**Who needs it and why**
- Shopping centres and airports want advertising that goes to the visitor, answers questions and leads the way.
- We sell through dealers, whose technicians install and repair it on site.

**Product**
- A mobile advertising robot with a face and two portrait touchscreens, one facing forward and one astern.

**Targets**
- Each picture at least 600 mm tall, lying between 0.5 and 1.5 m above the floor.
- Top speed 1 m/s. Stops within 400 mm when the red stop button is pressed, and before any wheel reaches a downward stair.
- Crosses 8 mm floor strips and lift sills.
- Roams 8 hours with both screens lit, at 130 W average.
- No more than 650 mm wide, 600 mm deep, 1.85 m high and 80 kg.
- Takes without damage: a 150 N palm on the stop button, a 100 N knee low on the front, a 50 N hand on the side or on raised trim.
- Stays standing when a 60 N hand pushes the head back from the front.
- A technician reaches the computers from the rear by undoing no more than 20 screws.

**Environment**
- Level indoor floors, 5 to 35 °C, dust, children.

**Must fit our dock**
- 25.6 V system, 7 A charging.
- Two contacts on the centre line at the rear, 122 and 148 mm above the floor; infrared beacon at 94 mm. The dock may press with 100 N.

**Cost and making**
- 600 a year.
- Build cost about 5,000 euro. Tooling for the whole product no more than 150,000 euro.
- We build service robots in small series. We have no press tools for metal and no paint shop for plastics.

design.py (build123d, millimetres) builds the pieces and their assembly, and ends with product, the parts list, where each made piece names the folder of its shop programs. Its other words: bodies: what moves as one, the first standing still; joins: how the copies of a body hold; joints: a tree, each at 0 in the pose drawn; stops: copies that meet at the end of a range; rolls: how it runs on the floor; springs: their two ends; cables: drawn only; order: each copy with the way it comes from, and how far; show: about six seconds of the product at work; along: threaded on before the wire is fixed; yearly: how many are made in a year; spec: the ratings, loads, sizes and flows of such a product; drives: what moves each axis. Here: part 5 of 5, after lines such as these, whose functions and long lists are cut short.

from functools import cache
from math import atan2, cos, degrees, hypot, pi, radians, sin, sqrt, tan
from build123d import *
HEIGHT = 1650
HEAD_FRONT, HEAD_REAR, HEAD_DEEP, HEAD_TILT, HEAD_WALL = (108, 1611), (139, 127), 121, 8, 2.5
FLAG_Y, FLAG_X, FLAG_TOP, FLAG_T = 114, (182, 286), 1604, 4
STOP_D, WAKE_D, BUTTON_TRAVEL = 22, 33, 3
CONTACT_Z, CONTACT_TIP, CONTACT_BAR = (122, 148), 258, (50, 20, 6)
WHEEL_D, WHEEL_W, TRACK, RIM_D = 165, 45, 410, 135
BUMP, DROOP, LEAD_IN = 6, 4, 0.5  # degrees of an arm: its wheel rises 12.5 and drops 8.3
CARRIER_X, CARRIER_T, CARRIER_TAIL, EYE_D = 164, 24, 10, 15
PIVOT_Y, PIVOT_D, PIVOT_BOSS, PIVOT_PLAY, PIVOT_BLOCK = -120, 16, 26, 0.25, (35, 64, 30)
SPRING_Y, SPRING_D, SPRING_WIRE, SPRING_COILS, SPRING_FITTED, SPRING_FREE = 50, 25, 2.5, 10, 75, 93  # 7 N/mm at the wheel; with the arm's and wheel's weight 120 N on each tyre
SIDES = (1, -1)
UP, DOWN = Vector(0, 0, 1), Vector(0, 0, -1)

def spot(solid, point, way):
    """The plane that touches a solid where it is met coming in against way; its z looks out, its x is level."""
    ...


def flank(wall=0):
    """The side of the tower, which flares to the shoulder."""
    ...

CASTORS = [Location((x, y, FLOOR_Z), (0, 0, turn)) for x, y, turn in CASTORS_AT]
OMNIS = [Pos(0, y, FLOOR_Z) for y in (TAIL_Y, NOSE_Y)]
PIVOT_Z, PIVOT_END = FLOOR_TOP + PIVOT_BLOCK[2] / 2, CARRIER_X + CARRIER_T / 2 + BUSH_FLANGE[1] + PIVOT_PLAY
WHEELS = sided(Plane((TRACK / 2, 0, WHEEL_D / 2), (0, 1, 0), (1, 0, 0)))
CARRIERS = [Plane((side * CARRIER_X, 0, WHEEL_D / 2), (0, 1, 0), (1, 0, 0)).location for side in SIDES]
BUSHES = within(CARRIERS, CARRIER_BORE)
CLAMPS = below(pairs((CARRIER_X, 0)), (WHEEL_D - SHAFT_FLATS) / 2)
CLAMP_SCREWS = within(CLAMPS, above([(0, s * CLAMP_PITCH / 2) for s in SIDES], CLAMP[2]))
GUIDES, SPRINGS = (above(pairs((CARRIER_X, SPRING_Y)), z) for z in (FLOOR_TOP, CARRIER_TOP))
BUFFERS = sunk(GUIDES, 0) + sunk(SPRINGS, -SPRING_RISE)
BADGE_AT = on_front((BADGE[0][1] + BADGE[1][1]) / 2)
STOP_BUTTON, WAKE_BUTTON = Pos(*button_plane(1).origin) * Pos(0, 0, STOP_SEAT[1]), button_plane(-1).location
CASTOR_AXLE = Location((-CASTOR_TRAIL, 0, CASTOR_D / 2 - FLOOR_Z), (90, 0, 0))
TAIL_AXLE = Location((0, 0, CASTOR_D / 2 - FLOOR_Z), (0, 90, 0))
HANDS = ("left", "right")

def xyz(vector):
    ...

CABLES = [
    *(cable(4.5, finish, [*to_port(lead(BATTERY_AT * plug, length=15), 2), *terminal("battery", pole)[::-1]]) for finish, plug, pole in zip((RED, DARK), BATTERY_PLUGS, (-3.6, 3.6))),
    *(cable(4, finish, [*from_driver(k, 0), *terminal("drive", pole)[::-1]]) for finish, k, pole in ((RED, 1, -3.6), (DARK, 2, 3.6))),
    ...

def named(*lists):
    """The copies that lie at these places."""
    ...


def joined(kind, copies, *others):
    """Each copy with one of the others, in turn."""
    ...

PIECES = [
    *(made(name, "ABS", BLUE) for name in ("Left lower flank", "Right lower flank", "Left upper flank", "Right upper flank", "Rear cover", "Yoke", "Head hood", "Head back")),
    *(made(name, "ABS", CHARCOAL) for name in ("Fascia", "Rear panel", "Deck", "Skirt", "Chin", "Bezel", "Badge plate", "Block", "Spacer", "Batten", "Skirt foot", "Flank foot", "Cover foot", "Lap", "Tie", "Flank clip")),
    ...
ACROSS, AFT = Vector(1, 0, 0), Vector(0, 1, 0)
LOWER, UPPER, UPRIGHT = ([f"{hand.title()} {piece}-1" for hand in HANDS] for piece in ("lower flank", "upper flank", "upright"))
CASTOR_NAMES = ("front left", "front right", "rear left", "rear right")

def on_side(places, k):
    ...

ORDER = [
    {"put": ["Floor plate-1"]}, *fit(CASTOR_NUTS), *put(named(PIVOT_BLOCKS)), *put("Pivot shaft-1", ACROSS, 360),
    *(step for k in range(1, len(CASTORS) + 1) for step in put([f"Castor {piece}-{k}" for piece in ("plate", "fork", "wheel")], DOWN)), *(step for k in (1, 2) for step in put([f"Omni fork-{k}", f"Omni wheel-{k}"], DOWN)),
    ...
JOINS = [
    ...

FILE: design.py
    ["Antenna magnet-1", "Whip antenna-1", "glue"], ["Antenna magnet-1", "Crown plate-1", "magnet"],  # the antenna is sold with its magnet in it
    *joined("glue", ["Screen panel-1", "Screen panel-2"], "Screen-1", "Screen-2"),  # each comes bonded in its frame
]

BODIES = {"frame": ["Floor plate-1"], "stop button": ["Stop button-1"], "wake button": ["Wake button-1"], "tail wheel": ["Omni wheel-1"], "nose wheel": ["Omni wheel-2"]}
JOINTS = [{"name": name, "type": "hinge", "on": "frame", "moves": name, "at": xyz((place * TAIL_AXLE).position), "axis": [1, 0, 0]} for name, place in zip(("tail wheel", "nose wheel"), OMNIS)]
for k, hand in enumerate(HANDS):
    rings = lambda which: [f"Bearing {which} ring-{2 * k + j}" for j in (1, 2)]
    BODIES[f"{hand} arm"] = [*named(on_side(CARRIERS + BUSHES + CLAMPS + CLAMP_SCREWS, k)), f"Hub stator-{k + 1}", *rings("inner")]
    BODIES[f"{hand} wheel"] = [f"Hub rotor-{k + 1}", f"Tyre-{k + 1}", *rings("outer")]
    JOINTS += [{"name": f"{hand} suspension", "type": "hinge", "on": "frame", "moves": f"{hand} arm", "at": [SIDES[k] * CARRIER_X, PIVOT_Y, PIVOT_Z], "axis": [1, 0, 0], "range": [-DROOP, BUMP]},
               {"name": f"{hand} wheel", "type": "hinge", "on": f"{hand} arm", "moves": f"{hand} wheel", "at": xyz(WHEELS[k].position), "axis": [1, 0, 0]}]
for k, (name, place) in enumerate(zip(CASTOR_NAMES, CASTORS), 1):
    BODIES[f"{name} fork"], BODIES[f"{name} castor"] = [f"Castor fork-{k}"], [f"Castor wheel-{k}"]
    JOINTS += [{"name": f"{name} swivel", "type": "hinge", "on": "frame", "moves": f"{name} fork", "at": xyz(place.position), "axis": [0, 0, 1]},
               {"name": f"{name} castor", "type": "hinge", "on": f"{name} fork", "moves": f"{name} castor", "at": xyz((place * CASTOR_AXLE).position), "axis": [1, 0, 0]}]
JOINTS += [{"name": name, "type": "slide", "on": "frame", "moves": f"{name} button", "at": xyz(place.position), "axis": xyz(-Plane(place).z_dir), "range": [0, travel]}
           for name, place, travel in (("stop", STOP_BUTTON, BUTTON_TRAVEL), ("wake", WAKE_BUTTON, BUTTON_TRAVEL / 2))]

SILL = round(degrees(10 / -PIVOT_Y), 1)
SHOW = [
    {"move": {"wake": BUTTON_TRAVEL / 2}, "seconds": 0.3}, {"light": True, "seconds": 0.4}, {"move": {"wake": 0, "roll": 100}, "seconds": 0.8},
    {"move": {"roll": 300, "left suspension": SILL}, "seconds": 0.6}, {"move": {"roll": 480, "left suspension": 0, "right suspension": SILL}, "seconds": 0.6},
    {"move": {"roll": 700, "right suspension": 0}, "seconds": 0.8},
    {"move": {"roll": 640, **{f"{name} swivel": 180 for name in CASTOR_NAMES}}, "seconds": 0.8}, {"move": {"roll": 480}, "seconds": 1.3},
    {"move": {"stop": BUTTON_TRAVEL}, "seconds": 0.4},
]

LOADS = [  # a palm on the stop button, a hand on the head, on the flag and on a flank, a knee on the apron, and the dock against the full grip of the tyres
    {"on": "Stop switch-1", "newtons": 150, "way": xyz(DOWN), "at": xyz(STOP_BUTTON.position)},
    {"on": "Head hood-1", "newtons": 60, "way": xyz(AFT), "at": [0, 0, HEAD_FRONT[1]]},
    {"on": "Flag-1", "newtons": 50, "way": xyz(AFT), "at": [sum(FLAG_X) / 2, FLAG_Y, FLAG_TOP]},
    {"on": UPPER[0], "newtons": 50, "way": xyz(-ACROSS), "at": xyz(spot(flank(), (0, -45, 1030), ACROSS).origin)},
    {"on": "Fascia-1", "newtons": 100, "way": xyz(AFT), "at": xyz(BADGE_AT.origin)},
    {"on": "Contact-2", "newtons": 100, "way": xyz(-AFT), "at": [0, CONTACT_TIP, CONTACT_Z[1]]},
]

product = {
    "name": "Mobile advertising robot",
    "yearly": 600,
    "pieces": {name: piece for pieces in PIECES for name, piece in pieces.items()},
    "bodies": BODIES,
    "joins": JOINS,
    "joints": JOINTS,
    "stops": [{"joint": f"{hand} suspension", "at": at, "between": named([CARRIERS[k], BUFFERS[k + first]])} for k, hand in enumerate(HANDS) for at, first in ((-DROOP, 0), (BUMP, 2))],
    "springs": [{"copy": f"Spring-{k + 1}", "from": [f"{hand} arm", xyz(SPRINGS[k].position)], "to": ["frame", xyz(SPRINGS[k].position + UP * SPRING_FITTED)]} for k, hand in enumerate(HANDS)],
    # The wheels have no holding brake, so that the stopped robot can be pushed clear: it is for level floors, and brakes electrically.
    "drives": [{"joint": f"{hand} wheel", "by": [f"Hub stator-{k}", f"Hub rotor-{k}"], "rated": 5, "peak": 13, "speed": round(degrees(1000 / (WHEEL_D / 2))), "brake": False} for k, hand in enumerate(HANDS, 1)],
    "rolls": {"along": [0, -1, 0], "wheels": [[f"{hand} wheel", f"Tyre-{k}"] for k, hand in enumerate(HANDS, 1)] + [[f"{name} castor", f"Castor wheel-{k}"] for k, name in enumerate(CASTOR_NAMES, 1)]
              + [["tail wheel", "Omni wheel-1"], ["nose wheel", "Omni wheel-2"]]},
    "cables": CABLES,
    "order": ORDER,
    "show": SHOW,
    # 130 W is the draw with both screens lit while it roams; 8 hours take 81% of the pack.
    "spec": {"size": [590, 520, HEIGHT], "grams": 65000, "volts": 25.6, "watts": 130, "run_hours": 8, "loads": LOADS},
}
